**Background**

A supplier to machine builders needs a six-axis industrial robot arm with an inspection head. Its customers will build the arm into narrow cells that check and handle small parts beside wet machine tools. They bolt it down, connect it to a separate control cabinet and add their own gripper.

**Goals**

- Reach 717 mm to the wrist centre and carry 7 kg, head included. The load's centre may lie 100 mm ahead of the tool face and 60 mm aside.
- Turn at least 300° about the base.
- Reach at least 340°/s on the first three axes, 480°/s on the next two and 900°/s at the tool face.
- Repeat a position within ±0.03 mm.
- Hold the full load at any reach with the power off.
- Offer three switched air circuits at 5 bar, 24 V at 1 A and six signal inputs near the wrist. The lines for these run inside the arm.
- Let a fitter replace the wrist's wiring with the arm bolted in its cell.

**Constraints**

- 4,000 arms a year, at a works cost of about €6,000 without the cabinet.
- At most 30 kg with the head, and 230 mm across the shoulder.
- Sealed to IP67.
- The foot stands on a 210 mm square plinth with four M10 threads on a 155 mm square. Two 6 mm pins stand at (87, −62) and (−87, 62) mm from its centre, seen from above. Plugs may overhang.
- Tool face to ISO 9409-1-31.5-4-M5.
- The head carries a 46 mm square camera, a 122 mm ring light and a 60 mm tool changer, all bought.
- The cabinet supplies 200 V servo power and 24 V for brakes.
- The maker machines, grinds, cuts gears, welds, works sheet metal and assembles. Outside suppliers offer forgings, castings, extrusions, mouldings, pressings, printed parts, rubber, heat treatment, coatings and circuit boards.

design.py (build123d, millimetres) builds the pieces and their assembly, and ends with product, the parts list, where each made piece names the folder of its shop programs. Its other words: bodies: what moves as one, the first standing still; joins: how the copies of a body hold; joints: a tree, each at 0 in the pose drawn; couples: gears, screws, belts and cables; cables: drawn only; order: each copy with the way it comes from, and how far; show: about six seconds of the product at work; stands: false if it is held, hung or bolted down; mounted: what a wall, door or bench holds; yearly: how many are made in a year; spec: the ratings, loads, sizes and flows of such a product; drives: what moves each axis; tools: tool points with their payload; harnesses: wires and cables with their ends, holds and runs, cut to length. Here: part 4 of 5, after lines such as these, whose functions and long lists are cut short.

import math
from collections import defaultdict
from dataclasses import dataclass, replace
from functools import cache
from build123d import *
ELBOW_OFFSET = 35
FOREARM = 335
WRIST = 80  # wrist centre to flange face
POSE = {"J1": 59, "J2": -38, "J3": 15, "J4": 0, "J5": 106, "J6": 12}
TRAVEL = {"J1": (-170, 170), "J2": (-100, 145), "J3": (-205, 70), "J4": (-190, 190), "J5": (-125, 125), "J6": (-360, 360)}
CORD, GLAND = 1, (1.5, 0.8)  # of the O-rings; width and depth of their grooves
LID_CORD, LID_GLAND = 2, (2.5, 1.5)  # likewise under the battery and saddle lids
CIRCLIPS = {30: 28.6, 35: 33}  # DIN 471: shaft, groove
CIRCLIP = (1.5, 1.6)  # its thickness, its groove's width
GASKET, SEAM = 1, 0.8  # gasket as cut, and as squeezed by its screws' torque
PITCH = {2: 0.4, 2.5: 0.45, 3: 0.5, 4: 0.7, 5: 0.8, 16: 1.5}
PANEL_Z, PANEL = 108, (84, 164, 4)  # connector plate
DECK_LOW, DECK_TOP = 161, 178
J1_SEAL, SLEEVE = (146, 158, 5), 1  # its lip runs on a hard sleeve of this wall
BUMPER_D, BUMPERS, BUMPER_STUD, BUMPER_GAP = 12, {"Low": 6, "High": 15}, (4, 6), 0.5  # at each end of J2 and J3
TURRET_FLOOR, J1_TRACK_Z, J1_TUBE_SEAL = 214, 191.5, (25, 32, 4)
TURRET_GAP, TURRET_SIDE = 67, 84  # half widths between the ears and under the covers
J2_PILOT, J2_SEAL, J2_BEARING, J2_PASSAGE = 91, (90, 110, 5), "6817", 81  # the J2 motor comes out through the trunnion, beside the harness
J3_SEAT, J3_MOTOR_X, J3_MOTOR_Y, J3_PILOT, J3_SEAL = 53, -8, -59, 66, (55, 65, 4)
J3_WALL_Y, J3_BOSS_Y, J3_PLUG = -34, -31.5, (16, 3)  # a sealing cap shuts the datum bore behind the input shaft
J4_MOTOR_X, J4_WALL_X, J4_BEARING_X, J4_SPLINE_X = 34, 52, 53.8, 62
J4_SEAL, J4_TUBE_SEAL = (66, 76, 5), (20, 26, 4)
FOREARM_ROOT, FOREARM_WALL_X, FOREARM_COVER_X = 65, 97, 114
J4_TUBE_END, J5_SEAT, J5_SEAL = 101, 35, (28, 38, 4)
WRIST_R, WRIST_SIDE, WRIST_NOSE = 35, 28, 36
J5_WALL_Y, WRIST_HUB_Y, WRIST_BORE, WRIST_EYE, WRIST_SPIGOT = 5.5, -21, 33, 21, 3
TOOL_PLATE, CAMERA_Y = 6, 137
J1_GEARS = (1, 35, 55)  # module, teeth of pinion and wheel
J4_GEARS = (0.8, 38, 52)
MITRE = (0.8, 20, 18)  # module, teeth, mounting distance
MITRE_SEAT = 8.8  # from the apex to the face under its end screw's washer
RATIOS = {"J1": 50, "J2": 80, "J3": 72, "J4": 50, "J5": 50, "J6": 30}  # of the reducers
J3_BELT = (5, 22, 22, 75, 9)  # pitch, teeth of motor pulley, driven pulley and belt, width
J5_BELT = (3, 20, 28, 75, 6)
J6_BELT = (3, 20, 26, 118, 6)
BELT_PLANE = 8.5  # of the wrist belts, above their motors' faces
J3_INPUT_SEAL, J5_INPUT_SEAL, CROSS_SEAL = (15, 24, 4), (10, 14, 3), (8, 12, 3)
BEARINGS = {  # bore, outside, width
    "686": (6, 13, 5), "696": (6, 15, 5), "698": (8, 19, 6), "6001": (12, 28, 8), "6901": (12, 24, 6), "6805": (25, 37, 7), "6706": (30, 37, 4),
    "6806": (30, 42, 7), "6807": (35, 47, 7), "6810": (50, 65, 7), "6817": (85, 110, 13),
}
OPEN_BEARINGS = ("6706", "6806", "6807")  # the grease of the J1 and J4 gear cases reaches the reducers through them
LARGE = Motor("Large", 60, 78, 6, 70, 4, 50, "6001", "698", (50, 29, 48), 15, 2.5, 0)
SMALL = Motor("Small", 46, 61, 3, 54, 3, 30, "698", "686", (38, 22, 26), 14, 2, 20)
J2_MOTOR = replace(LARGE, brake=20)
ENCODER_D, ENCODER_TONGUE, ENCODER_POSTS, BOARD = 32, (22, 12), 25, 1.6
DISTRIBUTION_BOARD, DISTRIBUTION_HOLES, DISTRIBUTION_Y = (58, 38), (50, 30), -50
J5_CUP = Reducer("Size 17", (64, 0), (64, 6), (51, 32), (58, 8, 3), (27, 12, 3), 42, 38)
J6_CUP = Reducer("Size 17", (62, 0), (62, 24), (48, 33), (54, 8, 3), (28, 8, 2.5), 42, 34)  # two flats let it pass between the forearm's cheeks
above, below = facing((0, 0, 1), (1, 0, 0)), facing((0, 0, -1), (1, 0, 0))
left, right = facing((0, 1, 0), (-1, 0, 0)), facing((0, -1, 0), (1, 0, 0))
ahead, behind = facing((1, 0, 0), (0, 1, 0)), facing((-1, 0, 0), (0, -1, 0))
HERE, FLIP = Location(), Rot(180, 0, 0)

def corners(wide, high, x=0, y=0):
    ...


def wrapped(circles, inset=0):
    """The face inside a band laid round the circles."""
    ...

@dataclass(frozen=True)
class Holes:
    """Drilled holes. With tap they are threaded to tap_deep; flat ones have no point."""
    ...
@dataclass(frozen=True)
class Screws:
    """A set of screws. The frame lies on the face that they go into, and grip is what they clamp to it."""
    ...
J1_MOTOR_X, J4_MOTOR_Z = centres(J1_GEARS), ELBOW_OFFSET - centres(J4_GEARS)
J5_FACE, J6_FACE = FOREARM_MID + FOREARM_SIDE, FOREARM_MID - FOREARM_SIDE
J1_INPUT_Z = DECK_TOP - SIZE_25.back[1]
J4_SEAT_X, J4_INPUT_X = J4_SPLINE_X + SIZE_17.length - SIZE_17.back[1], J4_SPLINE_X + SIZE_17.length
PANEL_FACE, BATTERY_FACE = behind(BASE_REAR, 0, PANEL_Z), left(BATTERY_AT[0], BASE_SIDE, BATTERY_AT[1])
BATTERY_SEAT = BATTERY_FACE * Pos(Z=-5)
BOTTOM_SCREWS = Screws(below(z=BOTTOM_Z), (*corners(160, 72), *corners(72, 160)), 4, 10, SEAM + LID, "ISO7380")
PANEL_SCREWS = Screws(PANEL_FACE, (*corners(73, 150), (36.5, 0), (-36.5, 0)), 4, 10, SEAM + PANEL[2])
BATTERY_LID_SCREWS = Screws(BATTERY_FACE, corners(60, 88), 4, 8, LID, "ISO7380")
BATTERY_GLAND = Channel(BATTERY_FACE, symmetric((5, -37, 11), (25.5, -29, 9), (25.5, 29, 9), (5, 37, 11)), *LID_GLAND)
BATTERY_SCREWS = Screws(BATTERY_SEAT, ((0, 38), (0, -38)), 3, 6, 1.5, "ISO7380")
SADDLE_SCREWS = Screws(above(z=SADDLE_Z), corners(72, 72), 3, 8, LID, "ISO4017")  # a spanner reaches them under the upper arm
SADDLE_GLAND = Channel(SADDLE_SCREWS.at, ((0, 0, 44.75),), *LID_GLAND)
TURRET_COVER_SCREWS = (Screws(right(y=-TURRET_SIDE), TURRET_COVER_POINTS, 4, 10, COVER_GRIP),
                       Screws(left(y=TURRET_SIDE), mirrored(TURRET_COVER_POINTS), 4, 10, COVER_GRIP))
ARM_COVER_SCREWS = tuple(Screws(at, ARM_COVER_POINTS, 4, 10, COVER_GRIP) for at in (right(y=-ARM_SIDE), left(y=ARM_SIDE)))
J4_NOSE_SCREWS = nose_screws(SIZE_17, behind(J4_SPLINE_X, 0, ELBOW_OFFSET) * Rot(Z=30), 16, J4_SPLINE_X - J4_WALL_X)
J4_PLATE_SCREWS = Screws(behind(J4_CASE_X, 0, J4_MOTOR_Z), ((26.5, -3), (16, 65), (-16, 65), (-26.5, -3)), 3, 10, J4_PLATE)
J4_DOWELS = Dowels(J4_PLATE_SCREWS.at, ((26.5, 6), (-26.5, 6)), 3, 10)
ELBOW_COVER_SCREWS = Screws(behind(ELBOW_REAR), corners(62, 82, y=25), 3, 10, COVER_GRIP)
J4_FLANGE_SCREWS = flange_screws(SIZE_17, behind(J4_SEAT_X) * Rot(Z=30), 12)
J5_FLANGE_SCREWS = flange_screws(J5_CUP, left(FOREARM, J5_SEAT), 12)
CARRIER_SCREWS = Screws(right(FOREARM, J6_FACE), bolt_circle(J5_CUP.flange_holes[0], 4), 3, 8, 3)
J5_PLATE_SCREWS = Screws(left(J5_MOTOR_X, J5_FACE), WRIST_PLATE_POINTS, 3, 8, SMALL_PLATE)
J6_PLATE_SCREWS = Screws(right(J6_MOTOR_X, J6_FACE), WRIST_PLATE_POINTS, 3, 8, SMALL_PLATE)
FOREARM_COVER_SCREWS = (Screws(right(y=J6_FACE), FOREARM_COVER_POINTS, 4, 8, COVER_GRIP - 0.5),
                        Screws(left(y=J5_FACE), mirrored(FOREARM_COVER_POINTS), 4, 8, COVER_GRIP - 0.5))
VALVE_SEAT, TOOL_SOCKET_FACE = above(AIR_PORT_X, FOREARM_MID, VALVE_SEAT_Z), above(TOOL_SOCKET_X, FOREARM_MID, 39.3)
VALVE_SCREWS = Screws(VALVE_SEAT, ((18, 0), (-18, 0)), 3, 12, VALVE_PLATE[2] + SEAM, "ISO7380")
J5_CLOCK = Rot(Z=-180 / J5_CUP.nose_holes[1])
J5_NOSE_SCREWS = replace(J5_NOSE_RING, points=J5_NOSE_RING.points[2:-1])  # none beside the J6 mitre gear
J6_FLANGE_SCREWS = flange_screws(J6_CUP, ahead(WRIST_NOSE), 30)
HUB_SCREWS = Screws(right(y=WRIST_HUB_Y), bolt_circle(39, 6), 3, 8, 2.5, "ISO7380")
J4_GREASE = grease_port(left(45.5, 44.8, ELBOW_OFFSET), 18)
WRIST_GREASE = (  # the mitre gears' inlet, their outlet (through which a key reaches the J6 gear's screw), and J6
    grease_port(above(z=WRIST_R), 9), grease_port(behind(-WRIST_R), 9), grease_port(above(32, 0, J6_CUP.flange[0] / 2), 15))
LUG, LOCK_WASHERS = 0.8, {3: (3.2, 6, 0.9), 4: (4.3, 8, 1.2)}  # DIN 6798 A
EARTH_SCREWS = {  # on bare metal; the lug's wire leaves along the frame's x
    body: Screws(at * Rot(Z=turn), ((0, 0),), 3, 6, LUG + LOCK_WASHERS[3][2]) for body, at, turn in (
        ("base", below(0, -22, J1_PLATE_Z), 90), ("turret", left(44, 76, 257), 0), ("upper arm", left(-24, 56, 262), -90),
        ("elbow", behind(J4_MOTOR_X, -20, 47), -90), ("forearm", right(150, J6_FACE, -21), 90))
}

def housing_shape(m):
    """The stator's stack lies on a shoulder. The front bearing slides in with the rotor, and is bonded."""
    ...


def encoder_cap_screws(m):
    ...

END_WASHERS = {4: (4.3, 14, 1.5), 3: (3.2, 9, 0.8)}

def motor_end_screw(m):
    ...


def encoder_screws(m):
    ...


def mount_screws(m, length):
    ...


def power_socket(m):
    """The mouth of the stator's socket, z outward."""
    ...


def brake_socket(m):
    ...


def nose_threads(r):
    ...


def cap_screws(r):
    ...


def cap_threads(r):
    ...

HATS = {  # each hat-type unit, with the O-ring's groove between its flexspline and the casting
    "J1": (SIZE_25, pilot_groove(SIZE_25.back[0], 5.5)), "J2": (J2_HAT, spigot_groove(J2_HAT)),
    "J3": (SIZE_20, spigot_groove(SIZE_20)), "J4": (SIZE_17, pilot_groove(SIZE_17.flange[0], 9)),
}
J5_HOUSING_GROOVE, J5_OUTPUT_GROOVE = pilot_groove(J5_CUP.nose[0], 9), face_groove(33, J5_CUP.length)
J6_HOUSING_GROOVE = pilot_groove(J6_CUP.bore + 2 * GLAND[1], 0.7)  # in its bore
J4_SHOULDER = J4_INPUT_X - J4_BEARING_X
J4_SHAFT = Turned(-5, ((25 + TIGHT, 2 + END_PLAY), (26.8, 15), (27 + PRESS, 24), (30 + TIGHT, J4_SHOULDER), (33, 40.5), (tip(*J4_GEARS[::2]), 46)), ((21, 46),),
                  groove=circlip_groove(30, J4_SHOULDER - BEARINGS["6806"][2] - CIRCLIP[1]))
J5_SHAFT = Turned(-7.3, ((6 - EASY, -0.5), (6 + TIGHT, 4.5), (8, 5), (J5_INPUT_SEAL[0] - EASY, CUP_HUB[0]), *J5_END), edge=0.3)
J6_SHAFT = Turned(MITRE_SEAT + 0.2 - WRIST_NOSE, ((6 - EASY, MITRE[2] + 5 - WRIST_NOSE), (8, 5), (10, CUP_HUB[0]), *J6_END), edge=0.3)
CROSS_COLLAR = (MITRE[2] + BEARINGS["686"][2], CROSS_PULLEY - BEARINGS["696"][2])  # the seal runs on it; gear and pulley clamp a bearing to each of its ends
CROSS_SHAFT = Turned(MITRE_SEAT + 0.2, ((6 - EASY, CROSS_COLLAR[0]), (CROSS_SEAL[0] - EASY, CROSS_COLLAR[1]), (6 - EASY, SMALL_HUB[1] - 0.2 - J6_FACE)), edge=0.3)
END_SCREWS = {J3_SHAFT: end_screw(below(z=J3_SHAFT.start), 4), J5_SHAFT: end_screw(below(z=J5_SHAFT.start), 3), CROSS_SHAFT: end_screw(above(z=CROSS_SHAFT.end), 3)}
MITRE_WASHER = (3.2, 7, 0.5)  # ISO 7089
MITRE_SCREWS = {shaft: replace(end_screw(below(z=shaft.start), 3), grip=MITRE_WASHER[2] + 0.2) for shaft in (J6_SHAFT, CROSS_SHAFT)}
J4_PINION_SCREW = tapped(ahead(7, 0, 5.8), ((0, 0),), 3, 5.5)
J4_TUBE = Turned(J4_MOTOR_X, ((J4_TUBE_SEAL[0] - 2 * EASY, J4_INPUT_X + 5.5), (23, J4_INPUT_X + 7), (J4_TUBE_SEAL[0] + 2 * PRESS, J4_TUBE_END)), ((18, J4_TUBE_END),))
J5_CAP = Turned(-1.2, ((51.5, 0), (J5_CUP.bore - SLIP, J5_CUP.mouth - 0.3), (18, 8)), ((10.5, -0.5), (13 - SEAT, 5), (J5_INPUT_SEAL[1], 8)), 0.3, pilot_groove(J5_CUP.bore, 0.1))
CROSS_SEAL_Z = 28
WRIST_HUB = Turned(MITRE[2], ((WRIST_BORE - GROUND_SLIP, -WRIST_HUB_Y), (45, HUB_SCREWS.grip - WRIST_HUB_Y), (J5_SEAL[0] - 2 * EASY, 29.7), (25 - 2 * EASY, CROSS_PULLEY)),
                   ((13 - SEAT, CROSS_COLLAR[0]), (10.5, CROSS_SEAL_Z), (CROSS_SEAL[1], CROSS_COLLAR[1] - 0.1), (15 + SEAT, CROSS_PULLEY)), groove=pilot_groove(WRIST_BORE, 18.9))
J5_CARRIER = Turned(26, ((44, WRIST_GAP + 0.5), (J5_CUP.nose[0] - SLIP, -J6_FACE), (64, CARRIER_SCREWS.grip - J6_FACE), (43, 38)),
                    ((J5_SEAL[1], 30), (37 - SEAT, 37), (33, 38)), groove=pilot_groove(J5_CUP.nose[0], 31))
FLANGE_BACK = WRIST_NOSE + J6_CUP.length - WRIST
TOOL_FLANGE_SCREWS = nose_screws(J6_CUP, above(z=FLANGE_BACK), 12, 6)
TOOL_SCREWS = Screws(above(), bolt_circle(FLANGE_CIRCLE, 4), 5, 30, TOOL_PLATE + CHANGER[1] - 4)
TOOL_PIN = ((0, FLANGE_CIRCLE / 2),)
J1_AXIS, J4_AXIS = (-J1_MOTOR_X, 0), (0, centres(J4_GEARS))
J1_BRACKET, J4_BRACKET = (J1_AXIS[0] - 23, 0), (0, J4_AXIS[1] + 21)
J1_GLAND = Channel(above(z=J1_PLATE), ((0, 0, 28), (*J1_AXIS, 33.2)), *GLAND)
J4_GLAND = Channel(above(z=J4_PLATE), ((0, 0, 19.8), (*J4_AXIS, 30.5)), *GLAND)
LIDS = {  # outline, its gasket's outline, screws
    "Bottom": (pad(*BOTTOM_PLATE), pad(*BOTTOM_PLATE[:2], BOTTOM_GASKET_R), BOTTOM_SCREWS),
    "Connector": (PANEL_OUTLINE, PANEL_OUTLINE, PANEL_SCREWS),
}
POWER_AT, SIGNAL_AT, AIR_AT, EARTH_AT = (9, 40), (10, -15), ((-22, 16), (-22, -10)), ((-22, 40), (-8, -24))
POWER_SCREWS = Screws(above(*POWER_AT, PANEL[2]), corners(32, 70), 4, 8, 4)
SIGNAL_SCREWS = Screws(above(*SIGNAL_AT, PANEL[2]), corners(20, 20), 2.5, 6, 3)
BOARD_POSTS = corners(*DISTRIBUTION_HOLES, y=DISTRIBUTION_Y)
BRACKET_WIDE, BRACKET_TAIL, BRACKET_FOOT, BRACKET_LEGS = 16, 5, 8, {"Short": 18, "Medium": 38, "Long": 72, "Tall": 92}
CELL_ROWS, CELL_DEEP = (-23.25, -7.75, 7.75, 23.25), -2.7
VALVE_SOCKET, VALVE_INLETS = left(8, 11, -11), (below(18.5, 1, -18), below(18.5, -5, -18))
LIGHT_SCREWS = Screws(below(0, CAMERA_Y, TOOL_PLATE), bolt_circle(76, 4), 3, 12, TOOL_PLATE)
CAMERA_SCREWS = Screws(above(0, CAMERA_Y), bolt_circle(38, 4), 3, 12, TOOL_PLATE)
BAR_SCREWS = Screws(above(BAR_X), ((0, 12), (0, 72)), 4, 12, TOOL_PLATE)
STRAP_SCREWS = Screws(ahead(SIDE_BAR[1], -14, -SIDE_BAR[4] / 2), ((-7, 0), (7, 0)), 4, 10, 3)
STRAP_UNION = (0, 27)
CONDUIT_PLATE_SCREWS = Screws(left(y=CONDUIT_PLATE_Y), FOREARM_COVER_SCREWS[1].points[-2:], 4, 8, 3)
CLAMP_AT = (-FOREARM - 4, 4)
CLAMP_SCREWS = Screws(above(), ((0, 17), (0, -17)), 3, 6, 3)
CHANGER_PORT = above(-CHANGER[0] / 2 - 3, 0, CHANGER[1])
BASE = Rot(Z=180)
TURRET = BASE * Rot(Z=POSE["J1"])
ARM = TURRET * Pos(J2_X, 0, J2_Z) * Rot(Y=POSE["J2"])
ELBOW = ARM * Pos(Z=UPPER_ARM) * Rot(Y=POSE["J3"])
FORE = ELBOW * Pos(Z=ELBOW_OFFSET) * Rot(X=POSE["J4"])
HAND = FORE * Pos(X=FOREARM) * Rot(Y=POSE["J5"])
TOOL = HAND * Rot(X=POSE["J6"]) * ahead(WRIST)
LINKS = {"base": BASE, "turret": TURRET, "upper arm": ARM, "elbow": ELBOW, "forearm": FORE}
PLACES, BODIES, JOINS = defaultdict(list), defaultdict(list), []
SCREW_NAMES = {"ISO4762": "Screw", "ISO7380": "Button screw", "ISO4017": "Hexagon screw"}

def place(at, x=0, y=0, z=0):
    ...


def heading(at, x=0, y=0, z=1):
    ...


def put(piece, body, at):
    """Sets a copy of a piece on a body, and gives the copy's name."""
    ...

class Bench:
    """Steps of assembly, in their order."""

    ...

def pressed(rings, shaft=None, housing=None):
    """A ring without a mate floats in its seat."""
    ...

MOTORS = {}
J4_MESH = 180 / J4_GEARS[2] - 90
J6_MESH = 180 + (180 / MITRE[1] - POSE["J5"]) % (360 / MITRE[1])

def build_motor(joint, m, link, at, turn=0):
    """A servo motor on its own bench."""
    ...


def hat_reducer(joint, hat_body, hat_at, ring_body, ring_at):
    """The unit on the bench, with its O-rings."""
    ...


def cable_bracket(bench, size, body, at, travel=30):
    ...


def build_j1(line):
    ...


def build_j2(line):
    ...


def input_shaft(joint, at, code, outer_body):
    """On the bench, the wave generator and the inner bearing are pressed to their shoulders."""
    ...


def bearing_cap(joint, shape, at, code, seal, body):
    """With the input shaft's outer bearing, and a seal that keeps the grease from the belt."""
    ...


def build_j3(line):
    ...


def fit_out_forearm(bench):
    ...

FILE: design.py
def build_j4(line):
    unit, plate = FORE * behind(J4_INPUT_X), ELBOW * ahead(J4_MOTOR_X, 0, J4_MOTOR_Z)
    spun, motor = unit * Rot(Z=J4_MESH), plate * Rot(Z=90)
    rear = line.bearing("6806", unit * Pos(Z=J4_SHOULDER - 7), "J4 input", "elbow", -30)
    shaft = line.fit("J4 gear shaft", "J4 input", spun, 160)
    line.circlip(30, J4_SHAFT, "J4 input", spun, -40)
    line.fit("J4 wave generator", "J4 input", spun, -40, shaft)  # to its shoulder, with the shaft backed through the open elbow
    front = line.bearing("6805", unit * Pos(Z=-5), "J4 input", "forearm", -20)
    bench = Bench()
    forearm = bench.fit("Forearm", "forearm", FORE, 10)
    lined = Bench()
    tube = lined.fit("J4 guide tube", "forearm", FORE * ahead(), 10, forearm)
    lined.fit("J4 end bush", "forearm", FORE * ahead(J4_TUBE.end), 20, tube)
    bench.mount("J4 tube", lined, FORE * ahead(), -50)
    bench.mount("J4 reducer", hat_reducer("J4", "forearm", unit * Rot(Z=30), "elbow", unit * Rot(Z=30 + POSE["J4"])), unit, 70)
    bench.screw(J4_FLANGE_SCREWS, "forearm", FORE)
    bench.fit("J4 lip seal", "forearm", FORE * behind(FOREARM_ROOT + J4_SEAL[2]), 50, forearm)
    fit_out_forearm(bench)
    line.mount("forearm", bench, unit, -70)
    line.screw(J4_NOSE_SCREWS, "elbow", ELBOW, 120)
    line.dowels(J4_DOWELS, "elbow", ELBOW, "Elbow-1")
    bench = build_motor("J4", SMALL, "elbow", motor)
    bench.o_ring(housing_shape(SMALL).groove, "elbow", motor, 30)
    carrier = bench.fit("J4 motor plate", "elbow", plate, 30)
    bench.screw(mount_screws(SMALL, 6), "elbow", plate, 70)
    bench.fit("J4 tube seal", "elbow", plate * Pos(*J4_AXIS), 20, carrier)
    bench.fit("J4 pinion", "J4 rotor", motor, 20)
    bench.end_screw(motor_end_screw(SMALL), "J4 rotor", motor)
    bench.set_screw("J4 rotor", motor, J4_PINION_SCREW.at.position.Z)
    bench.fit("J4 case gasket", "elbow", plate * J4_GLAND.at, 20)
    line.mount("J4 motor", bench, plate, path=((0, 0, -11), (0.9, 2.8, 0), (0, 0, -110)))
    line.screw(J4_PLATE_SCREWS, "elbow", ELBOW, 100)
    line.grease_plug(J4_GREASE, "elbow", ELBOW)
    line.fit("J4 end bush", "forearm", FORE * behind(J4_TUBE.start), 100, tube)
    cable_bracket(line, "Long", "elbow", plate * below(*J4_BRACKET) * Rot(Z=90), 100)
    pressed(rear, shaft, "Elbow-1")
    pressed(front, shaft)


def belt_drive(line, joint, belt, screws, turn):
    """A wrist motor on its slotted plate, with its belt; the shaft's flat points away from the wrist."""
    motor = FORE * screws.at * Rot(Z=turn)
    bench = build_motor(joint, SMALL, "forearm", motor)
    bench.fit("Wrist motor plate", "forearm", motor, 30)
    bench.screw(mount_screws(SMALL, 6), "forearm", motor, 70)
    bench.fit(f"Pulley {belt[1]}", f"{joint} rotor", motor, 20)
    bench.end_screw(motor_end_screw(SMALL), f"{joint} rotor", motor)
    line.mount(f"{joint} motor", bench, motor, 90)
    line.steps.append({"put": [put(f"{joint} belt", "forearm", motor * Pos(Z=BELT_PLANE))], "in_place": "wound"})
    line.screw(screws, "forearm", FORE)


def build_j5(line):
    unit = right(y=J5_SEAT + J5_CUP.grip)
    fixed = FORE * Pos(X=FOREARM) * unit
    spun = fixed * Rot(Z=180 / J5_BELT[2])
    line.bring([put("Wrist", "wrist", HAND)], FORE * ahead(), 90)
    bench, cap = Bench(), bearing_cap("J5", J5_CAP, fixed, "686", J5_INPUT_SEAL, "forearm")
    bench.bring((put("J5 reducer housing", "forearm", fixed), put("J5 reducer output", "wrist", HAND * unit * J5_CLOCK)), fixed, 10)
    bench.o_ring(J5_HOUSING_GROOVE, "forearm", fixed, 30)
    bench.o_ring(J5_OUTPUT_GROOVE, "wrist", fixed, 10)
    cap.o_ring(J5_CAP.groove, "forearm", fixed, 15)
    cartridge = input_shaft("J5", spun, "686", "wrist")
    cartridge.mount("J5 cap", cap, fixed, -30)  # pressed on by its bearing's inner ring, while the shaft's far end stands on the anvil
    bench.mount("J5 input", cartridge, fixed, -40)
    bench.screw(cap_screws(J5_CUP), "forearm", fixed)
    line.mount("J5 reducer", bench, fixed, -40)
    line.screw(J5_FLANGE_SCREWS, "forearm", FORE)
    line.screw(J5_NOSE_SCREWS, "wrist", HAND, 70)
    line.fit(f"Pulley {J5_BELT[2]}", "J5 input", spun * below(z=J5_SEAT + J5_CUP.grip - J5_FACE), 20)
    line.end_screw(END_SCREWS[J5_SHAFT], "J5 input", spun)
    belt_drive(line, "J5", J5_BELT, J5_PLATE_SCREWS, 0)


def build_j6(line):
    unit, cross, centre = HAND * ahead(WRIST_NOSE), FORE * right(FOREARM), HAND * right()
    spun, apex = unit * Rot(Z=J6_MESH), HAND * ahead() * Rot(Z=J6_MESH)
    pressed(line.bearing("686", apex * Pos(Z=MITRE[2]), "J6 input", "wrist", 50), housing="Wrist-1")
    line.mount("J6 input", input_shaft("J6", spun, "686", "flange"), unit, 60)
    sideways = [heading(HAND, -9.5, 0, 0), heading(HAND, 0, -60, 0)]  # in through the hub's bore
    for piece, z in (("Mitre gear", 0), ("Washer M3", MITRE_SEAT - MITRE_WASHER[2])):
        line.steps.append({"put": [put(piece, "J6 input", apex * Pos(Z=z))], "path": sideways})
    line.screw(MITRE_SCREWS[J6_SHAFT], "J6 input", spun, path=sideways)
    bench = Bench()
    bench.bring((put("J6 reducer housing", "wrist", unit), put("J6 reducer output", "flange", TOOL * Pos(Z=WRIST_NOSE - WRIST))), unit, 10)
    bench.o_ring(J6_HOUSING_GROOVE, "wrist", unit, -10)
    line.mount("J6 reducer", bench, unit, 40)
    line.screw(J6_FLANGE_SCREWS, "wrist", HAND)
    line.fit("Tool flange", "flange", TOOL, 20)
    line.screw(TOOL_FLANGE_SCREWS, "flange", TOOL)
    bench = Bench()
    hub = bench.fit("Wrist hub", "wrist", centre, 10)
    bench.o_ring(WRIST_HUB.groove, "wrist", centre, -10)
    bench.fit("Cross shaft seal", "wrist", centre * below(z=CROSS_SEAL_Z + CROSS_SEAL[2]), -20, hub)
    bench.fit("Cross shaft", "J6 cross", cross, 50)
    pressed(bench.bearing("686", cross * Pos(Z=MITRE[2]), "J6 cross", "wrist", -20), housing=hub)
    bench.bearing("696", cross * Pos(Z=CROSS_COLLAR[1]), "J6 cross", "wrist", 20)
    bench.fit("Mitre gear", "J6 cross", cross, -20)
    bench.fit("Washer M3", "J6 cross", cross * Pos(Z=MITRE_SEAT - MITRE_WASHER[2]), -20)
    bench.screw(MITRE_SCREWS[CROSS_SHAFT], "J6 cross", cross)
    line.mount("wrist hub", bench, cross, 50)
    line.screw(HUB_SCREWS, "wrist", HAND)
    bench, seat = Bench(), cross * Pos(Z=J5_CARRIER.start + J5_SEAL[2])
    carrier = bench.fit("J5 bearing carrier", "forearm", cross, 10)
    pressed(bench.bearing("6805", seat, "wrist", "forearm", -20), housing=carrier)
    bench.fit("J5 lip seal", "forearm", seat * FLIP, 20, carrier)
    bench.o_ring(J5_CARRIER.groove, "forearm", cross, -15)
    line.mount("J5 support", bench, cross, 40)
    line.screw(CARRIER_SCREWS, "forearm", FORE)
    line.fit(f"Pulley {J6_BELT[2]}", "J6 cross", cross * Pos(Z=-J6_FACE), 20)
    line.end_screw(END_SCREWS[CROSS_SHAFT], "J6 cross", cross)
    belt_drive(line, "J6", J6_BELT, J6_PLATE_SCREWS, 180)
    for port in WRIST_GREASE:
        line.grease_plug(port, "wrist", HAND)


def build_services(line):
    panel, cells = BASE * PANEL_FACE * Pos(Z=SEAM), BASE * BATTERY_SEAT
    bench = Bench()
    bench.fit("Connector plate", "base", panel, 10)
    for piece, screws in (("Power socket", POWER_SCREWS), ("Signal socket", SIGNAL_SCREWS)):
        bench.fit(piece, "base", panel * screws.at, 20)
        bench.screw(screws, "base", panel)
    for p in AIR_AT:
        bench.fit("Air union", "base", panel * Pos(*p, PANEL[2]), 30)
        bench.fit("Union nut", "base", panel * below(*p), 25)
    bench.bring([put("Lock washer M4", "base", panel * below(*p, -LUG)) for p in EARTH_AT], panel, -15)
    bench.screw(Screws(below(), tuple((x, -y) for x, y in EARTH_AT), 4, 6, LUG + LOCK_WASHERS[4][2]), "base", panel)
    bench.bring([put("Board spacer", "base", panel * below(*p)) for p in BOARD_POSTS], panel, -20)
    bench.fit("Distribution board", "base", panel * below(y=DISTRIBUTION_Y, z=-8), 20)
    bench.screw(Screws(below(y=DISTRIBUTION_Y, z=-8), corners(*DISTRIBUTION_HOLES), 3, 6, BOARD), "base", panel)
    line.fit("Connector gasket", "base", BASE * PANEL_FACE, 20)
    line.mount("connector plate", bench, panel, 50)
    line.screw(PANEL_SCREWS, "base", BASE)
    line.fit("Battery holder", "base", cells, 30)
    line.screw(BATTERY_SCREWS, "base", BASE)
    line.bring([put("Cell", "base", cells * (behind if k % 2 else ahead)(0, y, CELL_DEEP) * Pos(Z=-25.15)) for k, y in enumerate(CELL_ROWS)], cells, 30)
    hood = line.fit("Power hood", "base", panel * POWER_SCREWS.at, 30)
    line.bring([clip := put("Hood clip", "base", panel * POWER_SCREWS.at)], BASE, 60)
    JOINS.extend([clip, held, "clamp"] for held in (hood, "Power socket-1"))
    line.fit("Signal plug", "base", panel * SIGNAL_SCREWS.at, 30)


def close_up(line):
    for body, screw in EARTH_SCREWS.items():
        line.fit("Lock washer M3", body, LINKS[body] * screw.at * Pos(Z=LUG), 140)
        line.screw(screw, body, LINKS[body], 140)
    for piece in ("Saddle gasket", "Saddle lid"):  # in from the front, under the barrel
        line.steps.append({"put": [put(piece, "turret", TURRET * SADDLE_SCREWS.at)], "path": [heading(TURRET, z=3), heading(TURRET, 160, 0, 0)]})
    line.screw(SADDLE_SCREWS, "turret", TURRET, path=[heading(TURRET, z=8), heading(TURRET, 160, 0, 0)])
    line.close("Bottom gasket", "Bottom plate", BOTTOM_SCREWS, "base", BASE)
    for piece in ("Battery gasket", "Battery lid"):
        line.fit(piece, "base", BASE * BATTERY_FACE, 40)
    line.screw(BATTERY_LID_SCREWS, "base", BASE)
    line.close("Turret gasket", "Right turret cover", TURRET_COVER_SCREWS[0], "turret", TURRET)
    line.close("Turret gasket", "Left turret cover", TURRET_COVER_SCREWS[1], "turret", TURRET, gasket_at=TURRET * right(y=TURRET_SIDE + GASKET))
    for screws in ARM_COVER_SCREWS:
        line.close("Arm gasket", "Arm cover", screws, "upper arm", ARM)
    line.close("Elbow gasket", "Elbow cover", ELBOW_COVER_SCREWS, "elbow", ELBOW)
    line.close("Forearm gasket", "Forearm cover", FOREARM_COVER_SCREWS[0], "forearm", FORE)
    screws = FOREARM_COVER_SCREWS[1]  # the conduit plate's spacers stand in its two front holes
    line.close("Forearm gasket", "Forearm cover", replace(screws, points=screws.points[:-2]), "forearm", FORE, Rot(Z=180))


def build_head(line):
    bench, strap = Bench(), TOOL * STRAP_SCREWS.at
    bench.fit("Tool plate", "flange", TOOL, 10)
    bench.fit("Camera", "flange", TOOL * CAMERA_SCREWS.at, -20)
    bench.screw(CAMERA_SCREWS, "flange", TOOL)
    bench.fit("Lens", "flange", TOOL * CAMERA_SCREWS.at, 30)
    bench.bring([put(part, "flange", TOOL * above(0, CAMERA_Y, TOOL_PLATE)) for part in ("Ring light", "Diffuser")], TOOL, 40)
    bench.screw(LIGHT_SCREWS, "flange", TOOL)
    bench.fit("Side bar", "flange", TOOL, -20)
    bench.screw(BAR_SCREWS, "flange", TOOL)
    bench.fit("Hose strap", "flange", strap, 20)
    bench.screw(STRAP_SCREWS, "flange", TOOL)
    bench.fit("Air union", "flange", strap * below(*STRAP_UNION), 30)
    bench.fit("Union nut", "flange", strap * above(*STRAP_UNION, 3), 25)
    line.fit("Tool pin", "flange", TOOL * above(*TOOL_PIN[0], -6.5), 20, "Tool flange-1")
    line.mount("inspection head", bench, TOOL, 80)
    line.fit("Tool changer", "flange", TOOL * Pos(Z=TOOL_PLATE), 30)
    line.screw(TOOL_SCREWS, "flange", TOOL)
    plate = FORE * CONDUIT_PLATE_SCREWS.at
    line.bring([put("Conduit spacer", "forearm", plate * Pos(*p, -15)) for p in CONDUIT_PLATE_SCREWS.points], plate, 30)
    line.fit("Conduit plate", "forearm", plate, 20)
    line.screw(CONDUIT_PLATE_SCREWS, "forearm", FORE)
    line.fit("Conduit clamp", "forearm", plate * Pos(*CLAMP_AT, 3), 20)
    line.screw(CLAMP_SCREWS, "forearm", plate * Pos(*CLAMP_AT, 3))


LINE = Bench()
for stage in (build_j1, build_j2, build_j3, build_j4, build_j5, build_j6, build_services, close_up, build_head):
    stage(LINE)


# ================================================================ pieces
YELLOW, GREY, BLACK, AMBER = "#f2c500 paint", "#45494f paint", "black plastic", "#e0b020 plastic"
CAST, DIE_CAST, ALLOY, SHAFT_STEEL, GEAR_STEEL = "aluminium A356", "aluminium A380", "aluminium 6061-T6", "steel C45", "alloy steel 42CrMo4"
MADE = (  # material, finish, pieces
    (CAST, GREY, ["Base"]),  # the six links are heat-treated to T6
    (CAST, YELLOW, ["Turret", "Upper arm", "Elbow", "Forearm", "Wrist"]),
    (DIE_CAST, YELLOW, ["Right turret cover", "Left turret cover", "Arm cover", "Elbow cover", "Forearm cover"]),
    ("steel DC01", GREY, ["Bottom plate", "Battery lid", "Connector plate"]),
    ("steel DC01", YELLOW, ["Saddle lid"]),
    ("rubber NBR", "black rubber", [f"{name} gasket" for name in (*LIDS, "Turret", "Arm", "Elbow", "Forearm", "Valve")]),
    (ALLOY, YELLOW, ["Valve plate"]),
    (ALLOY, "black anodised aluminium", ["Large motor housing", "Small motor housing", "Tool plate"]),
    (ALLOY, "aluminium", ["Large end shield", "Small end shield", "J2 grease cap", "J3 bearing cap", "J5 bearing cap", "J5 bearing carrier",
                          "Side bar", "Hose strap", "Conduit plate"]),
    (SHAFT_STEEL, "steel", ["Large motor shaft", "J2 motor shaft", "Small motor shaft", "J3 input shaft", "J5 input shaft", "J6 input shaft", "Cross shaft", "Stop pin"]),
    (SHAFT_STEEL, "nickel", ["J1 guide tube", "J4 guide tube", "J2 trunnion", "J3 trunnion", "Wrist hub", "Tool flange"]),
    (GEAR_STEEL, "steel", ["J1 pinion", "J1 gear shaft", "J4 pinion", "J4 gear shaft"]),
    ("mild steel S235", "zinc steel", ["J1 motor plate", "J3 motor plate", "J4 motor plate", "Wrist motor plate"]),
    ("structural steel S355", "black paint", [f"{size} cable bracket" for size in BRACKET_LEGS]),
    ("PBT-GF30", "#c0281e plastic", ["Encoder cap"]),
    ("FR4", "green", ["Encoder board", "Distribution board"]),
)


def thread(male, d, pitch, at, z0, z1):
    return {"male": male, "d": d, "pitch": pitch, "from": place(at, z=z0), "to": place(at, z=z1)}


def threads(*holes):
    return [thread(False, h.tap or h.d, PITCH[h.tap or h.d], h.at * Pos(*p), 0, -(h.tap_deep or h.deep)) for h in holes for p in h.points]


def bought(name, material, finish, grams, tapped_at=()):
    return {"bought": name, "material": material, "finish": finish, "grams": grams, **({"threads": list(tapped_at)} if tapped_at else {})}


def spacer_threads(length, stud, d=3):
    return [thread(True, d, PITCH[d], HERE, 0, -stud), thread(False, d, PITCH[d], HERE, length, length - 6)]


PIECES = {name: {"folder": name.lower().replace(" ", "_"), "material": material, "finish": finish} for material, finish, names in MADE for name in names}
for name in PLACES:
    family, _, size = name.rpartition(" ")
    if family in SCREW_NAMES.values():
        PIECES[name] = {"bought": f"{next(kind for kind in SCREW_NAMES if SCREW_NAMES[kind] == family)} {size}", "finish": "blackened steel"}
    elif family == "O-ring":
        PIECES[name] = {"bought": f"ORING {size}x{CORD}", "material": "rubber NBR", "finish": "black rubber"}
    elif family == "Dowel":
        PIECES[name] = {"bought": f"ISO2338 {size}"}
    elif name.startswith("Bearing"):
        code = name.split()[1]
        kind = f"open ball bearing {code}" if code in OPEN_BEARINGS else f"sealed ball bearing {code}-2RS"
        PIECES[name] = {"bought": f"BEARING {code}" if BEARINGS[code][0] <= 25 else "{}, {} x {} x {}".format(kind, *BEARINGS[code]),
                        "material": "steel", "finish": "steel"}
for m, rating, grams in ((LARGE, "500 W 1.63 N m 3.2 A", (355, 118)), (SMALL, "120 W 0.36 N m 1 A", (105, 33))):
    kit = f"frameless servo motor, {m.stator[0]} mm, 200 V {rating}, 6500 rpm at most"
    PIECES |= {
        f"{m.name} stator": bought(kit, "steel", "copper", grams[0]),
        f"{m.name} rotor": bought(kit, "steel", "nickel", grams[1]),
        f"{m.name} shaft seal": bought("radial shaft seal {} x {} x {}".format(*m.seal), "rubber FKM", "brown rubber", 1),
    }
for name, m, form, holding, grams in (("Large", LARGE, "", 1.6, (235, 20)), ("J2", J2_MOTOR, "twin-disc ", 3.2, (295, 60)), ("Small", SMALL, "", 0.5, (125, 11))):
    brake, cap = f"spring-applied {form}brake 24 V 6 W {holding} N m", encoder_cap_screws(m)
    PIECES |= {
        f"{name} brake": bought(brake, "steel", "zinc steel", grams[0], threads(encoder_screws(m).tapped(), Holes(cap.at, cap.points, cap.d, 3.5))),
        f"{name} brake disc": bought(brake, "steel", "blackened steel", grams[1]),
    }
for name, gland, cord in (("J1 case", J1_GLAND, CORD), ("J4 case", J4_GLAND, CORD), ("Battery", BATTERY_GLAND, LID_CORD), ("Saddle", SADDLE_GLAND, LID_CORD)):
    girth = wrapped(gland.circles, gland.wide / 2).outer_wire().length
    PIECES[f"{name} gasket"] = bought(f"O-ring {round(girth / math.pi - cord)} x {cord}, 70 Shore A", "rubber NBR", "black rubber", round(girth * cord ** 2 / 1000, 1))

for (joint, (r, _)), grams in zip(HATS.items(), ((440, 380, 190), (440, 380, 190), (190, 165, 100), (175, 170, 50))):
    unit = f"strain wave reducer, hat type, {r.name.lower()}, {RATIOS[joint]}:1, with sealed crossed-roller bearing"
    PIECES |= {
        f"{joint} flexspline": bought(unit, "steel", "blackened steel", grams[0], threads(cap_threads(r))),
        f"{joint} circular spline": bought(unit, "steel", "steel", grams[1], threads(nose_threads(r))),
        f"{joint} wave generator": bought(unit, "steel", "steel", grams[2]),
    }
for joint, r, grams, holes in (("J5", J5_CUP, (190, 80, 65), [cap_threads(J5_CUP)]), ("J6", J6_CUP, (295, 70, 65), [])):
    unit = f"strain wave reducer, cup type, {r.name.lower()}, {RATIOS[joint]}:1, with sealed crossed-roller bearing"
    PIECES |= {
        f"{joint} reducer housing": bought(unit, "steel", "blackened steel", grams[0], threads(*holes)),
        f"{joint} reducer output": bought(unit, "steel", "steel", grams[1], threads(nose_threads(r))),
        f"{joint} wave generator": bought(unit, "steel", "steel", grams[2]),
    }
for joint, belt in (("J3", J3_BELT), ("J5", J5_BELT), ("J6", J6_BELT)):
    PIECES[f"{joint} belt"] = bought(f"timing belt HTD {belt[0] * belt[3]}-{belt[0]}M-{belt[4]}", "rubber CR", "black rubber", 2 * belt[0])
for name, form, grams in (("J3 motor pulley", "22-5M-9, flanged, bore 10 with keyway", 24), ("J3 driven pulley", "22-5M-9, bore 10 with keyway", 20),
                          ("Pulley 20", "20-3M-6, flanged, D bore 6", 4), ("Pulley 26", "26-3M-6, D bore 6", 8), ("Pulley 28", "28-3M-6, D bore 6", 9)):
    PIECES[name] = bought(f"timing pulley HTD {form}, hard anodised", "aluminium", "aluminium", grams)
for name, seal, rubber, grams in (("J1 lip", J1_SEAL, "NBR", 9), ("J2 lip", J2_SEAL, "NBR", 5), ("J3 lip", J3_SEAL, "NBR", 3), ("J4 lip", J4_SEAL, "NBR", 4),
                                  ("J5 lip", J5_SEAL, "NBR", 2), ("J1 tube", J1_TUBE_SEAL, "NBR", 1), ("J4 tube", J4_TUBE_SEAL, "NBR", 1),
                                  ("J3 input", J3_INPUT_SEAL, "FKM", 1), ("J5 input", J5_INPUT_SEAL, "FKM", 0.5), ("Cross shaft", CROSS_SEAL, "FKM", 0.5)):
    PIECES[f"{name} seal"] = bought("radial shaft seal {} x {} x {}".format(*seal), f"rubber {rubber}", "black rubber", grams)
for joint, seal, grams in (("J1", J1_SEAL, 19), ("J4", J4_SEAL, 9)):
    PIECES[f"{joint} wear sleeve"] = bought(f"wear sleeve for a {seal[0]} mm shaft seal, hardened and plunge-ground", "stainless steel 420", "stainless steel", grams)
for joint, seal, grams in (("J1", J1_TUBE_SEAL, 0.8), ("J4", J4_TUBE_SEAL, 0.6)):
    PIECES[f"{joint} end bush"] = bought(f"push-in end bush for {seal[0]} mm steel conduit", "PA6", "white plastic", grams)
for size, high in BUMPERS.items():
    PIECES[f"{size} bumper"] = bought("urethane bumper {} x {}, 95 Shore A, with stud M{} x {}".format(BUMPER_D, high, *BUMPER_STUD), "TPU", AMBER, 2 + high / 5,
                                      [thread(True, BUMPER_STUD[0], PITCH[BUMPER_STUD[0]], HERE, 0, -BUMPER_STUD[1])])
for d, plain, serrated in ((3, 0.3, 0.1), (4, 1.6, 0.2)):
    PIECES[f"Shaft washer M{d}"] = bought("shaft end washer {} x {} x {}, hardened".format(*END_WASHERS[d]), "steel", "zinc steel", plain)
    PIECES[f"Lock washer M{d}"] = bought(f"serrated lock washer DIN 6798 A {LOCK_WASHERS[d][0]}", "steel", "zinc steel", serrated)
for d in CIRCLIPS:
    PIECES[f"Circlip {d}"] = bought(f"circlip DIN 471 {d} x {CIRCLIP[0]}", "spring steel", "blackened steel", 3.5) | {"flexible": True}
LIGHT_UNIT = "LED ring light, 122 mm, 24 V 8 W"
PIECES |= {
    "Mitre gear": bought("mitre gear, module 0.8, 20 teeth, hardened, D bore 6", "steel", "steel", 5),
    "Washer M3": {"bought": "ISO7089 M3"},
    "J3 sealing cap": bought("rubber-covered sealing cap {} x {}".format(*J3_PLUG), "rubber NBR", "black rubber", 1),
    "Key": bought("parallel key DIN 6885 A 3 x 3 x 8", "steel", "steel", 0.5),
    "Set screw M3x3": {"bought": "ISO4026 M3x3"},
    "Plug M4x3": {"bought": "ISO4026 M4x3"},  # shuts a grease port: set flush with thread sealant, it ends inside the thinnest cap
    "Plug M5x5": {"bought": "ISO4026 M5x5"},  # shuts an unused air port or a tooling hole
    "Encoder magnet": {"bought": "MAGNET 6x2.5"},
    "Tool pin": {"bought": "ISO2338 5x12"},
    "Cell": {"bought": "CELL AA"},
    "Battery holder": bought("battery holder for 4 AA cells, 6 V, with leads", "ABS", BLACK, 25),
    "Power socket": bought("heavy-duty bulkhead socket, size 6B, 24 pins and leading earth contact, 250 V 10 A", "aluminium", "#646b74 paint", 95),
    "Power hood": bought("heavy-duty hood, size 6B, 24 pins", "aluminium", "#646b74 paint", 120),
    "Hood clip": bought("locking clip for a size 6B hood", "stainless steel 304", "stainless steel", 15),
    "Signal socket": bought("M23 flange socket, 26 pins", "brass", "nickel", 35, [thread(True, 23, 1, HERE, 14, 7)]),
    "Signal plug": bought("M23 cable plug, 26 pins", "PA6", BLACK, 45, [thread(False, 23, 1, HERE, 7, 14)]),
    "Tool socket": bought("M16 x 1.5 panel socket with its O-ring, 8 pins, 24 V 1 A", "brass", "nickel", 18, [thread(True, 16, PITCH[16], HERE, 0, -9)]),
    "Air union": bought("push-in bulkhead union M10 x 1 for 4 mm hose, with its O-ring, 10 bar", "brass", "brass", 20, [thread(True, 10, 1, HERE, 0, -14)]),
    "Union nut": bought("bulkhead nut M10 x 1", "brass", "brass", 2, [thread(False, 10, 1, HERE, 0, 3)]),
    "Valve block": bought("manifold of three 5/2 solenoid valves, 24 V 0.35 W, 7 bar", "aluminium", "light grey plastic", 60,
                          threads(Holes(above(), VALVE_SCREWS.points, 3, 6))),
    "Board spacer": bought("hexagon spacer M3 x 8", "brass", "nickel", 1, spacer_threads(8, 3)),
    "Conduit spacer": bought("hexagon spacer M4 x 15", "steel", "zinc steel", 5, spacer_threads(15, 8, 4)),
    "Conduit clamp": bought("conduit clamp for 21 mm corrugated conduit", "PA6", BLACK, 8),
    "Tool changer": bought("pneumatic tool changer, master side, 60 mm", "aluminium", "aluminium", 200),
    "Camera": bought("machine-vision camera, power over Ethernet, 3 W", "aluminium", "black paint", 140,
                     [*threads(Holes(above(), CAMERA_SCREWS.points, 3, 8)), thread(False, 12, 0.5, HERE, 0, -7)]),
    "Lens": bought("S-mount lens, 12 mm", "aluminium", "black paint", 30, [thread(True, 12, 0.5, HERE, 0, -6)]),
    "Diffuser": bought(LIGHT_UNIT, "acrylic", "#d8d2d2 plastic", 30),
    "Ring light": bought(LIGHT_UNIT, "aluminium", "black paint", 260, threads(Holes(below(), LIGHT_SCREWS.points, 3, 8))),
}


# ================================================================ joints and drives
def hinge(name, on, moves, at, **words):
    travel = {"range": [end - POSE[name] for end in TRAVEL[name]]} if name in TRAVEL else {}
    return {"name": name, "type": "hinge", "on": on, "moves": moves, "at": place(at), "axis": heading(at), **travel, **words}


# The ranges are those of single axes. The controller must also bar the poses in which links or the head meet:
#   J2 far forward over the connector plate or with the elbow folded; J3 near its ends with the wrist bent in;
#   J5 past 55 degrees with the inspection head turned toward the forearm (J5 reaches either end with the head turned aside)
JOINTS = [
    hinge("J1", "base", "turret", BASE * above(z=DECK_TOP)),
    hinge("J2", "turret", "upper arm", ARM * left()),
    hinge("J3", "upper arm", "elbow", ELBOW * left()),
    hinge("J4", "elbow", "forearm", FORE * ahead(J4_SEAT_X)),
    hinge("J5", "forearm", "wrist", HAND * left()),
    hinge("J6", "wrist", "flange", TOOL * Pos(Z=FLANGE_BACK), after={"J5": -POSE["J5"]}),  # the head passes the forearm once the wrist is straight
    hinge("J1 input", "base", "J1 input", BASE * above(z=J1_INPUT_Z)),
    hinge("J3 input", "upper arm", "J3 input", ELBOW * right(y=-J3_SEAT)),
    hinge("J4 input", "elbow", "J4 input", FORE * ahead(J4_SPLINE_X)),
    hinge("J5 input", "forearm", "J5 input", HAND * left(y=J5_SEAT)),
    hinge("J6 input", "wrist", "J6 input", HAND * ahead(MITRE[2])),
    hinge("J6 cross", "wrist", "J6 cross", HAND * right(y=WRIST_HUB_Y)),
    *(hinge(f"{joint} rotor", motor["link"], f"{joint} rotor", motor["at"]) for joint, motor in MOTORS.items()),
]
COUPLES = [
    {"follows": "J1 input", "drive": "J1", "ratio": RATIOS["J1"] + 1, "between": ["J1 wave generator-1", "J1 circular spline-1"], "unit": True},
    {"follows": "J1 rotor", "drive": "J1 input", "ratio": -J1_GEARS[2] / J1_GEARS[1], "between": ["J1 pinion-1", "J1 gear shaft-1"]},
    {"follows": "J2 rotor", "drive": "J2", "ratio": -RATIOS["J2"], "between": ["J2 wave generator-1", "J2 circular spline-1"], "unit": True},
    {"follows": "J3 input", "drive": "J3", "ratio": -RATIOS["J3"] - 1, "between": ["J3 wave generator-1", "J3 circular spline-1"], "unit": True},
    {"follows": "J3 rotor", "drive": "J3 input", "between": ["J3 motor pulley-1", "J3 driven pulley-1"], "belt": "J3 belt-1"},
    {"follows": "J4 input", "drive": "J4", "ratio": -RATIOS["J4"], "between": ["J4 wave generator-1", "J4 flexspline-1"], "unit": True},
    {"follows": "J4 rotor", "drive": "J4 input", "ratio": -J4_GEARS[2] / J4_GEARS[1], "between": ["J4 pinion-1", "J4 gear shaft-1"]},
    {"follows": "J5 input", "drive": "J5", "ratio": -RATIOS["J5"], "between": ["J5 wave generator-1", "J5 reducer output-1"], "unit": True},
    {"follows": "J5 rotor", "drive": "J5 input", "between": ["Pulley 20-1", "Pulley 28-1"], "belt": "J5 belt-1"},
    {"follows": "J6 input", "drive": "J6", "ratio": -RATIOS["J6"], "between": ["J6 wave generator-1", "J6 reducer output-1"], "unit": True},
    {"follows": "J6 cross", "drive": "J6 input", "ratio": -1, "between": ["Mitre gear-2", "Mitre gear-1"]},
    {"follows": "J6 rotor", "drive": "J6 cross", "between": ["Pulley 20-2", "Pulley 26-1"], "belt": "J6 belt-1"},  # it turns with J5 too
]
# N m rated: motor x ratio x 0.7 to 0.8, and no more than the reducer's highest average (72, 113, 56, 34, 26 and 12)
# N m peak: the reducer's limit
# degrees a second: the reducers' inputs at 3830 and 5070 rpm (5600 at most), 6330 (6500), and 4580, 4540 and 5000 (7300)
RATINGS = {"J1": (72, 127, 450), "J2": (104, 178, 380), "J3": (56, 90, 520), "J4": (18, 44, 550), "J5": (19, 34, 545), "J6": (10, 16, 1000)}
DRIVES = [{"joint": joint, "by": [MOTORS[joint]["stator"], MOTORS[joint]["rotor"]], "rated": rated, "peak": peak, "speed": speed, "brake": True,
           **({"with": "J5"} if joint == "J6" else {})} for joint, (rated, peak, speed) in RATINGS.items()]


# ================================================================ wiring
# The controller stands in a cabinet of its own. Its two cables plug into the connector plate:
#   200 V, three phases a motor, from its six servo amplifiers: 3.2 A (J1 to J3) and 1 A (J4 to J6), pins 1 to 18 of the power socket
#   24 V 0.25 A a brake: out on pin 24, and back on pins 19 to 23, each to a relay of its own (the wrist's two share one). The supply floats and is fused at 2 A
#   the stop button drops two monitored contactors: each cuts the phases, one the brakes' feed and the other their returns
#   24 V 0.2 A, pins 25 and 26 of the signal socket, to the distribution board
#   5 V 0.4 A from that board's converter, and 3.3 V from the four cells through a fuse and a diode, to the six encoders; pin 16 reports the cells' state
#   an RS-485 pair from each encoder, the three valves (24 V 15 mA) and the tool socket (24 V 1 A, six inputs), on the signal socket
#   earth, from the power socket's leading contact (25, beside its 24 pins) to a stud of its own; from a second stud through a welded splice to the five wired links and the six motors
BRAKE_LINES = ("BK1", "BK2", "BK3", "BK4", "BK56", "BK24V")
BRAKE_OF = (*BRAKE_LINES[:5], "BK56")


def socket(on, by, at, **words):
    return {"on": on, "by": by, "at": place(at), "out": heading(at), "row": heading(at, 1, 0, 0), **words}


def lug(on, at, d=3):
    return {"on": on, "by": f"ring M{d}", "at": place(at), "out": heading(at, 1, 0, 0), "row": heading(at)}


def hold(at, **words):
    return {"at": place(at), "along": heading(at), **words}


def wire(net, start, end, gauge, colour, amps=0.01):
    return [net, start, end, f"AWG{gauge} PTFE flex {colour}", amps]


def hose(start, end, d=4, bore=2.5):
    return {"kind": f"black PU hose {d}x{bore}", "d": d, "from": start, "to": end}


def led(link, *points):
    return [place(link, *p) for p in points]


PLATE = BASE * PANEL_FACE * Pos(Z=SEAM)
VALVES, STRAP = FORE * VALVE_SCREWS.at, TOOL * STRAP_SCREWS.at
BONDED = ("J1 motor plate-1", "Turret-1", "Upper arm-1", "J4 motor plate-1", "Forearm-1")
ARM_ENDS = {
    "power": socket("Connector plate-1", "heavy-duty 25", PLATE * below(POWER_AT[0], POWER_AT[1] - 10, PANEL[2] + 8), drawn="Power socket-1", amps=10),
    "signal": socket("Connector plate-1", "M23 26", PLATE * below(*SIGNAL_AT, PANEL[2] - 6), drawn="Signal socket-1"),
    **{name: lug("Connector plate-1", PLATE * below(*p) * Rot(Z=turn), 4) for name, p, turn in zip(("earth", "bonds"), EARTH_AT, (60, -90))},
    "star": hold(BASE * above(-22, 0, 86), by="splice"),
    **{f"bond{k}": lug(on, LINKS[body] * screw.at) for k, (on, (body, screw)) in enumerate(zip(BONDED, EARTH_SCREWS.items()), 1)},
    "feed": {"board": "Distribution board-1", "ref": "J1"},
    "encoders": {"board": "Distribution board-1", "ref": "J2"},
    "brakes": {"board": "Distribution board-1", "ref": "J3"},
    "release": {"board": "Distribution board-1", "ref": "J4"},
    "valves": socket("Valve block-1", "JST GH 4", VALVES * VALVE_SOCKET),
    "tool": socket("Tool socket-1", "JST GH 8", FORE * TOOL_SOCKET_FACE * below(z=-9) * Rot(Z=90)),
    **{f"air{k}": socket(f"Air union-{k}", "fitting", PLATE * below(*p, PANEL[2] - 14)) for k, p in enumerate(AIR_AT, 1)},
    **{f"port{k}": socket("Valve block-1", "fitting", VALVES * inlet) for k, inlet in enumerate(VALVE_INLETS, 1)},
}
ARM_WIRES = [
    wire("+24V", "signal.25", "feed.1", 24, "red", 0.2), wire("0V", "signal.26", "feed.2", 24, "blue", 0.2), wire("CELLS", "signal.16", "feed.4", 24, "violet"),
    *(wire(net, f"power.{18 + pin}", f"release.{pin}", 22, "yellow", 0.25 * (BRAKE_OF.count(net) or len(BRAKE_OF))) for pin, net in enumerate(BRAKE_LINES, 1)),
    wire("PE", "power.25", "earth.1", 16, "green-yellow"), wire("PE", "bonds.1", "star.1", 16, "green-yellow"),
    *(wire("PE", "star.1", f"bond{k}.1", 20, "green-yellow") for k, _ in enumerate(EARTH_SCREWS, 1)),
    *(wire(f"RO{k}", f"signal.{12 + k}", f"valves.{k}", 28, "grey", 0.015) for k in (1, 2, 3)), wire("0V", "feed.3", "valves.4", 28, "blue", 0.045),
    *(wire(net, f"signal.{16 + pin}", f"tool.{pin}", 26, "brown", 1) for pin, net in enumerate(("EE24V", "EE0V"), 1)),
    *(wire(f"RI{k}", f"signal.{18 + k}", f"tool.{2 + k}", 28, "white") for k in range(1, 7)),
]
ARM_CABLES = [hose("air1", "port1"), hose("air2", "port2")]  # the valves' supply and exhaust
for k, motor in enumerate(MOTORS.values(), 1):
    m, (gauge, amps) = motor["size"], (22, 3.2) if motor["size"].large else (24, 1)
    ARM_ENDS |= {
        f"motor{k}": socket(motor["stator"], "Micro-Fit 2x2", motor["at"] * power_socket(m), keyed=f"sleeve marked J{k}"),
        f"brake{k}": socket(motor["brake"], "JST PH 2", motor["at"] * brake_socket(m), keyed=f"sleeve marked J{k}"),
        f"encoder{k}": {"board": motor["board"], "ref": "J1", "keyed": f"sleeve marked J{k}"},
    }
    ARM_WIRES += [
        *(wire(f"{phase}{k}", f"power.{3 * k - 3 + pin}", f"motor{k}.{pin}", gauge, f"600 V {colour}", amps)
          for pin, (phase, colour) in enumerate(zip("UVW", ("red", "white", "black")), 1)),
        wire("PE", "star.1", f"motor{k}.4", gauge, "green-yellow"),
        wire(BRAKE_OF[k - 1], f"brakes.{2 * k - 1}", f"brake{k}.1", 26, "yellow", 0.25), wire("BK24V", f"brakes.{2 * k}", f"brake{k}.2", 26, "yellow", 0.25),
        wire("+5V", f"encoders.{k}", f"encoder{k}.1", 28, "red", 0.06), wire("0V", f"encoders.{6 + k}", f"encoder{k}.2", 28, "black", 0.06),
        wire("BAT", f"encoders.{12 + k}", f"encoder{k}.5", 28, "violet"),
    ]
    ARM_CABLES.append({"kind": "2x0.08 screened twisted pair, PTFE robot cable", "d": 1.6, "from": "signal", "to": f"encoder{k}",  # its screen ends on the socket's shell
                       "cores": [[f"A{k}>A", str(2 * k - 1), "3", "green", 0.03], [f"B{k}>B", str(2 * k), "4", "blue", 0.03]]})


def branch(name, plugs, **words):
    """Parts a harness of its own from the arm's, at inline plug pairs: (kind, frame, body, the ends beyond it). A pair's screen takes the pin after it."""
    ends, wires, cables = {}, [], []
    for plug, (by, at, body, beyond) in plugs.items():
        pins = iter(range(1, 17))
        for side, frame, mate in ((ARM_ENDS, at, name), (ends, at * FLIP, "Arm")):
            side[plug] = {"by": by, "at": place(frame), "out": heading(frame), "row": heading(frame, 1, 0, 0), "body": body, "mates": f"{mate}.{plug}", "after": LAID}
        ends |= {end: ARM_ENDS.pop(end) for end in beyond}
        for lead in (lead for lead in ARM_WIRES if lead[2].split(".")[0] in beyond):
            wires.append([lead[0], f"{plug}.{next(pins)}", *lead[2:]])
            lead[2] = wires[-1][1]
        for cable, end in ((cable, end) for cable in ARM_CABLES for end in ("from", "to") if cable[end] in beyond):
            cables.append(cable | {"from": plug, "to": cable[end]})
            cable[end] = plug
            if "cores" in cable:
                cores = [(str(pin), core) for pin, core in zip(pins, cable["cores"])]
                cables[-1]["cores"] = [[net, pin, *rest] for pin, (net, _, *rest) in cores]
                cable["cores"] = [[net.split(">")[0], start, pin, *rest] for pin, (net, start, _, *rest) in cores]
    return {"name": name, "ends": ends, "wires": wires, "cables": cables, **words}


def tails(k, fork=None):
    return [[fork or f"fork{k}", length, f"{end}{k}"] for end, length in zip(("motor", "brake", "encoder"), TAILS[k - 1])]


def sleeved(*via):
    return {"via": list(via), "cover": "braid"}


LAID = "Battery holder-1"  # all covers and lids are still off
TAILS = ((45, 40, 50), (40, 45, 55), (45, 35, 40), (25, 38, 48), (50, 55, 65), (30, 40, 50))  # to each motor's three plugs
J2_PLUGS = {  # under the left arm cover
    "J2 power": ("Micro-Fit 2x3", ARM * above(-27, 72, 214), "upper arm", ("motor2", "brake2")),
    "J2 signal": ("DF11 2x3", ARM * above(-15, 74, 214), "upper arm", ("encoder2",)),
}
ELBOW_PLUGS = {  # under the elbow cover
    "wrist power": ("Micro-Fit 2x5", ELBOW * ahead(-24, -19, 65), "elbow", ("motor5", "motor6", "bond5")),
    "wrist signal": ("DF11 2x6", ELBOW * ahead(-24, -22, 55), "elbow", ("encoder5", "encoder6")),
    "services": ("DF11 2x8", ELBOW * ahead(-26, 1, 69), "elbow", ("brake5", "brake6", "valves", "tool")),
}
UNIONS = {"supply": (ahead(-24, 33, 53), 6), "exhaust": (ahead(-24, 29, 64), -6)}  # beside them, 4 to 3 mm: frame, and the hose's side of the J4 tube
ELBOW_LEADS = ((40, 48), (42, 48), (34, 44))  # before and behind each of these
J2_LEAD = branch(  # plugged into its motor on the bench, and pushed up the arm as the motor goes in
    "J2 motor", J2_PLUGS, after=MOTORS["J2"]["cap"],
    holds={"fork2": hold(ARM * below(-8, 16, 72)), "window": hold(ARM * below(-20, 54, 178))},
    runs=[["J2 power", 38, "window"], ["J2 signal", 42, "window"], sleeved("window", 120, place(ARM, -16, 36, 150), "fork2"), *tails(2)])
FOREARM_HARNESS = branch(  # the one that twists most: it is changed alone, through the elbow and forearm covers
    "Forearm", ELBOW_PLUGS, after="J5 belt-1",  # the J5 motor is plugged through the J6 motor's window
    holds={"elbow": hold(ELBOW * ahead(-33, 0, ELBOW_OFFSET), tie="Long cable bracket-1"), "forearm": hold(FORE * ahead(135), tie="Medium cable bracket-1"),
           "fork5": hold(FORE * ahead(212, 8, -29))},
    runs=[*([plug, length, "elbow"] for plug, (_, length) in zip(ELBOW_PLUGS, ELBOW_LEADS)),
          sleeved("elbow", 172, "forearm"),
          ["forearm", 65, "tool"], ["forearm", 65, place(FORE, 155, 22, 4), "valves"],
          ["forearm", 50, "bond5"], ["forearm", 90, place(FORE, 170, 4, -29), "fork5"], *tails(5), *tails(6, "forearm")])
for end in ("motor6", "brake6", "encoder6"):
    FOREARM_HARNESS["ends"][end]["after"] = LAID
FOREARM_HOSES = [  # thin, and outside the ties, so that their whole length takes up the twist of J4
    branch(f"Forearm {name}", {name: ("fitting", ELBOW * at, "elbow", (f"port{k}",))}, after="J5 belt-1", cables=[hose(name, f"port{k}", 3, 2)],
           runs=[[name, 296, *led(ELBOW, (-56, 16 + y, 44), (-35, 6 + y, 31), (-10, 2 * y, 30)), *led(FORE, (30, y, 0), (100, y, 0), (130, 2.5 * y, 4), (148, 2.5 * y, 0)), f"port{k}"]])
    for k, (name, (at, y)) in enumerate(UNIONS.items(), 1)]
BASE_HOSES = [  # likewise at J1: in a loop down the base, and up to unions in the turret
    branch(f"Base {name}", {f"turret {name}": ("fitting", TURRET * left(8 + 1.5 * y, 46, 237), "turret", (f"air{k}",))}, after=LAID,
           runs=[[f"air{k}", 425 - 20 * k, *led(BASE, (-50, 42 + y, 70), (-30, 38 + y, 26), (y, 14, 50), (y, 5, 130)), *led(TURRET, (y, -4, 214), (4 + y, 18, 238)), f"turret {name}"]])
    for k, (name, (_, y)) in enumerate(UNIONS.items(), 1)]

ARM_HOLDS = {  # the turn of rubber tape under each tie is not drawn
    "plate": hold(BASE * above(-52, 4, 72)),
    "floor": hold(BASE * ahead(-34, 0, 28)),
    "earths": hold(BASE * above(-20, 0, 59), tie="Tall cable bracket-1"),
    "base": hold(BASE * above(-5.5, 0, 49), tie="Tall cable bracket-1"),
    "turret": hold(TURRET * above(12.5, 90, 275), tie="Short cable bracket-1"),
    "arm": hold(ARM * above(1.5, 70, 262), tie="Short cable bracket-2"),
    "elbow": hold(ELBOW * ahead(-23, 0, 48), tie="Long cable bracket-1"),
    "back": hold(ARM * below(-27, 72, 252)),
    "fork1": hold(BASE * ahead(20, -56, 60)),
    "fork3": hold(ARM * right(-4, 26, 136)),
    "fork4": hold(ELBOW * behind(2, -26, 46)),
}
ARM_RUNS = [
    ["power", 100, "plate"], ["signal", 50, "plate"], ["power", 40, "earth"],
    ["bonds", 105, "earths"], ["star", 27, "earths"], ["earths", 39, "floor"], ["fork1", 92, "bond1"], ["turret", 42, place(TURRET, 16, 86, 256), "bond2"],
    ["back", 26, "bond3"], ["elbow", 85, "bond4"],
    ["plate", 52, "floor"], ["feed", 66, "floor"], ["encoders", 52, "floor"], ["brakes", 52, "floor"], ["release", 61, "floor"],
    ["floor", 95, place(BASE, -5, -35, 45), "fork1"],
    ["floor", 40, "base"],
    sleeved("base", 334, place(BASE, 0, 0, 130), *led(TURRET, (0, 0, 214), (3, 24, 238), (10, 66, 238)), "turret"),
    sleeved("turret", 370, place(TURRET, 30, 88, 312), *led(ARM, (0, 66, 0), (0, 44, 30), (0, 40, 150), (0, 50, 200), (0, 67, 240)), "arm"),
    ["arm", 80, *led(ARM, (-1, 71, 278), (-14, 72, 287)), "back"], ["back", 32, "J2 power"], ["back", 40, "J2 signal"],
    ["back", 140, *led(ARM, (-22, 54, 222), (-12, 44, 160)), "fork3"],
    sleeved("arm", 278, *led(ARM, (23, 68, 297), (26, 67, 330), (8, 57, 342)),
            *led(ELBOW, (-2, 40, 4), (-25, 26, -4), (-54, 16, 0), (-62, 6, 26), (-48, 2, 46)), "elbow"),
    ["elbow", 40, "fork4"], *(["elbow", length, plug] for plug, (length, _) in zip(ELBOW_PLUGS, ELBOW_LEADS)),
    *(run for name in UNIONS for run in ([f"turret {name}", 68, "turret"], ["elbow", 70, name])), *tails(1), *tails(3), *tails(4),
]

HARNESSES = [  # the arm's harness is crimped into the connector plate's sockets on the bench, and passed on by hand from one open lid to the next
    {"name": "Arm", "after": LAID, "ends": ARM_ENDS, "holds": ARM_HOLDS, "runs": ARM_RUNS, "wires": ARM_WIRES, "cables": ARM_CABLES},
    J2_LEAD,
    FOREARM_HARNESS,
    *FOREARM_HOSES,
    *BASE_HOSES,
    {"name": "Battery", "after": LAID,
     "ends": {"holder": socket("Battery holder-1", "lead", BASE * BATTERY_SEAT * below(20, -25, -12), pitch=2),
              "board": {"board": "Distribution board-1", "ref": "BT1"}},
     "runs": [["holder", 120, "board"]],
     "wires": [wire("+6V", "holder.1", "board.1", 26, "red"), wire("0V", "holder.2", "board.2", 26, "black")]},
    {"name": "Changer",
     "ends": {"union": socket("Air union-3", "fitting", STRAP * above(*STRAP_UNION, 14)),
              "changer": socket("Tool changer-1", "fitting", TOOL * Pos(Z=TOOL_PLATE) * CHANGER_PORT)},
     "runs": [["union", 235, *led(TOOL, (78, -8, 55), (55, 8, 100), (-8, 8, 70)), "changer"]], "cables": [hose("union", "changer")]},
    *({"name": f"{name} cable",
       "ends": {"plug": socket(f"{name} socket-1", by, PLATE * screws.at * Pos(0, y, z), drawn=plug, amps=10),
                "controller": {"by": "open", "at": place(BASE, -270, -9, end), "out": heading(BASE, 1, 0, 0)}},
       "runs": [["plug", 130, "controller"]], "cables": [{"kind": f"black screened {name.lower()} cable, ready-made", "d": d, "from": "plug", "to": "controller"}]}
      for name, by, screws, plug, y, z, end, d in (("Power", "heavy-duty 25", POWER_SCREWS, "Power hood-1", 12, 52, 124, 12),
                                                   ("Signal", "M23 26", SIGNAL_SCREWS, "Signal plug-1", 0, 46, 106, 10))),
]
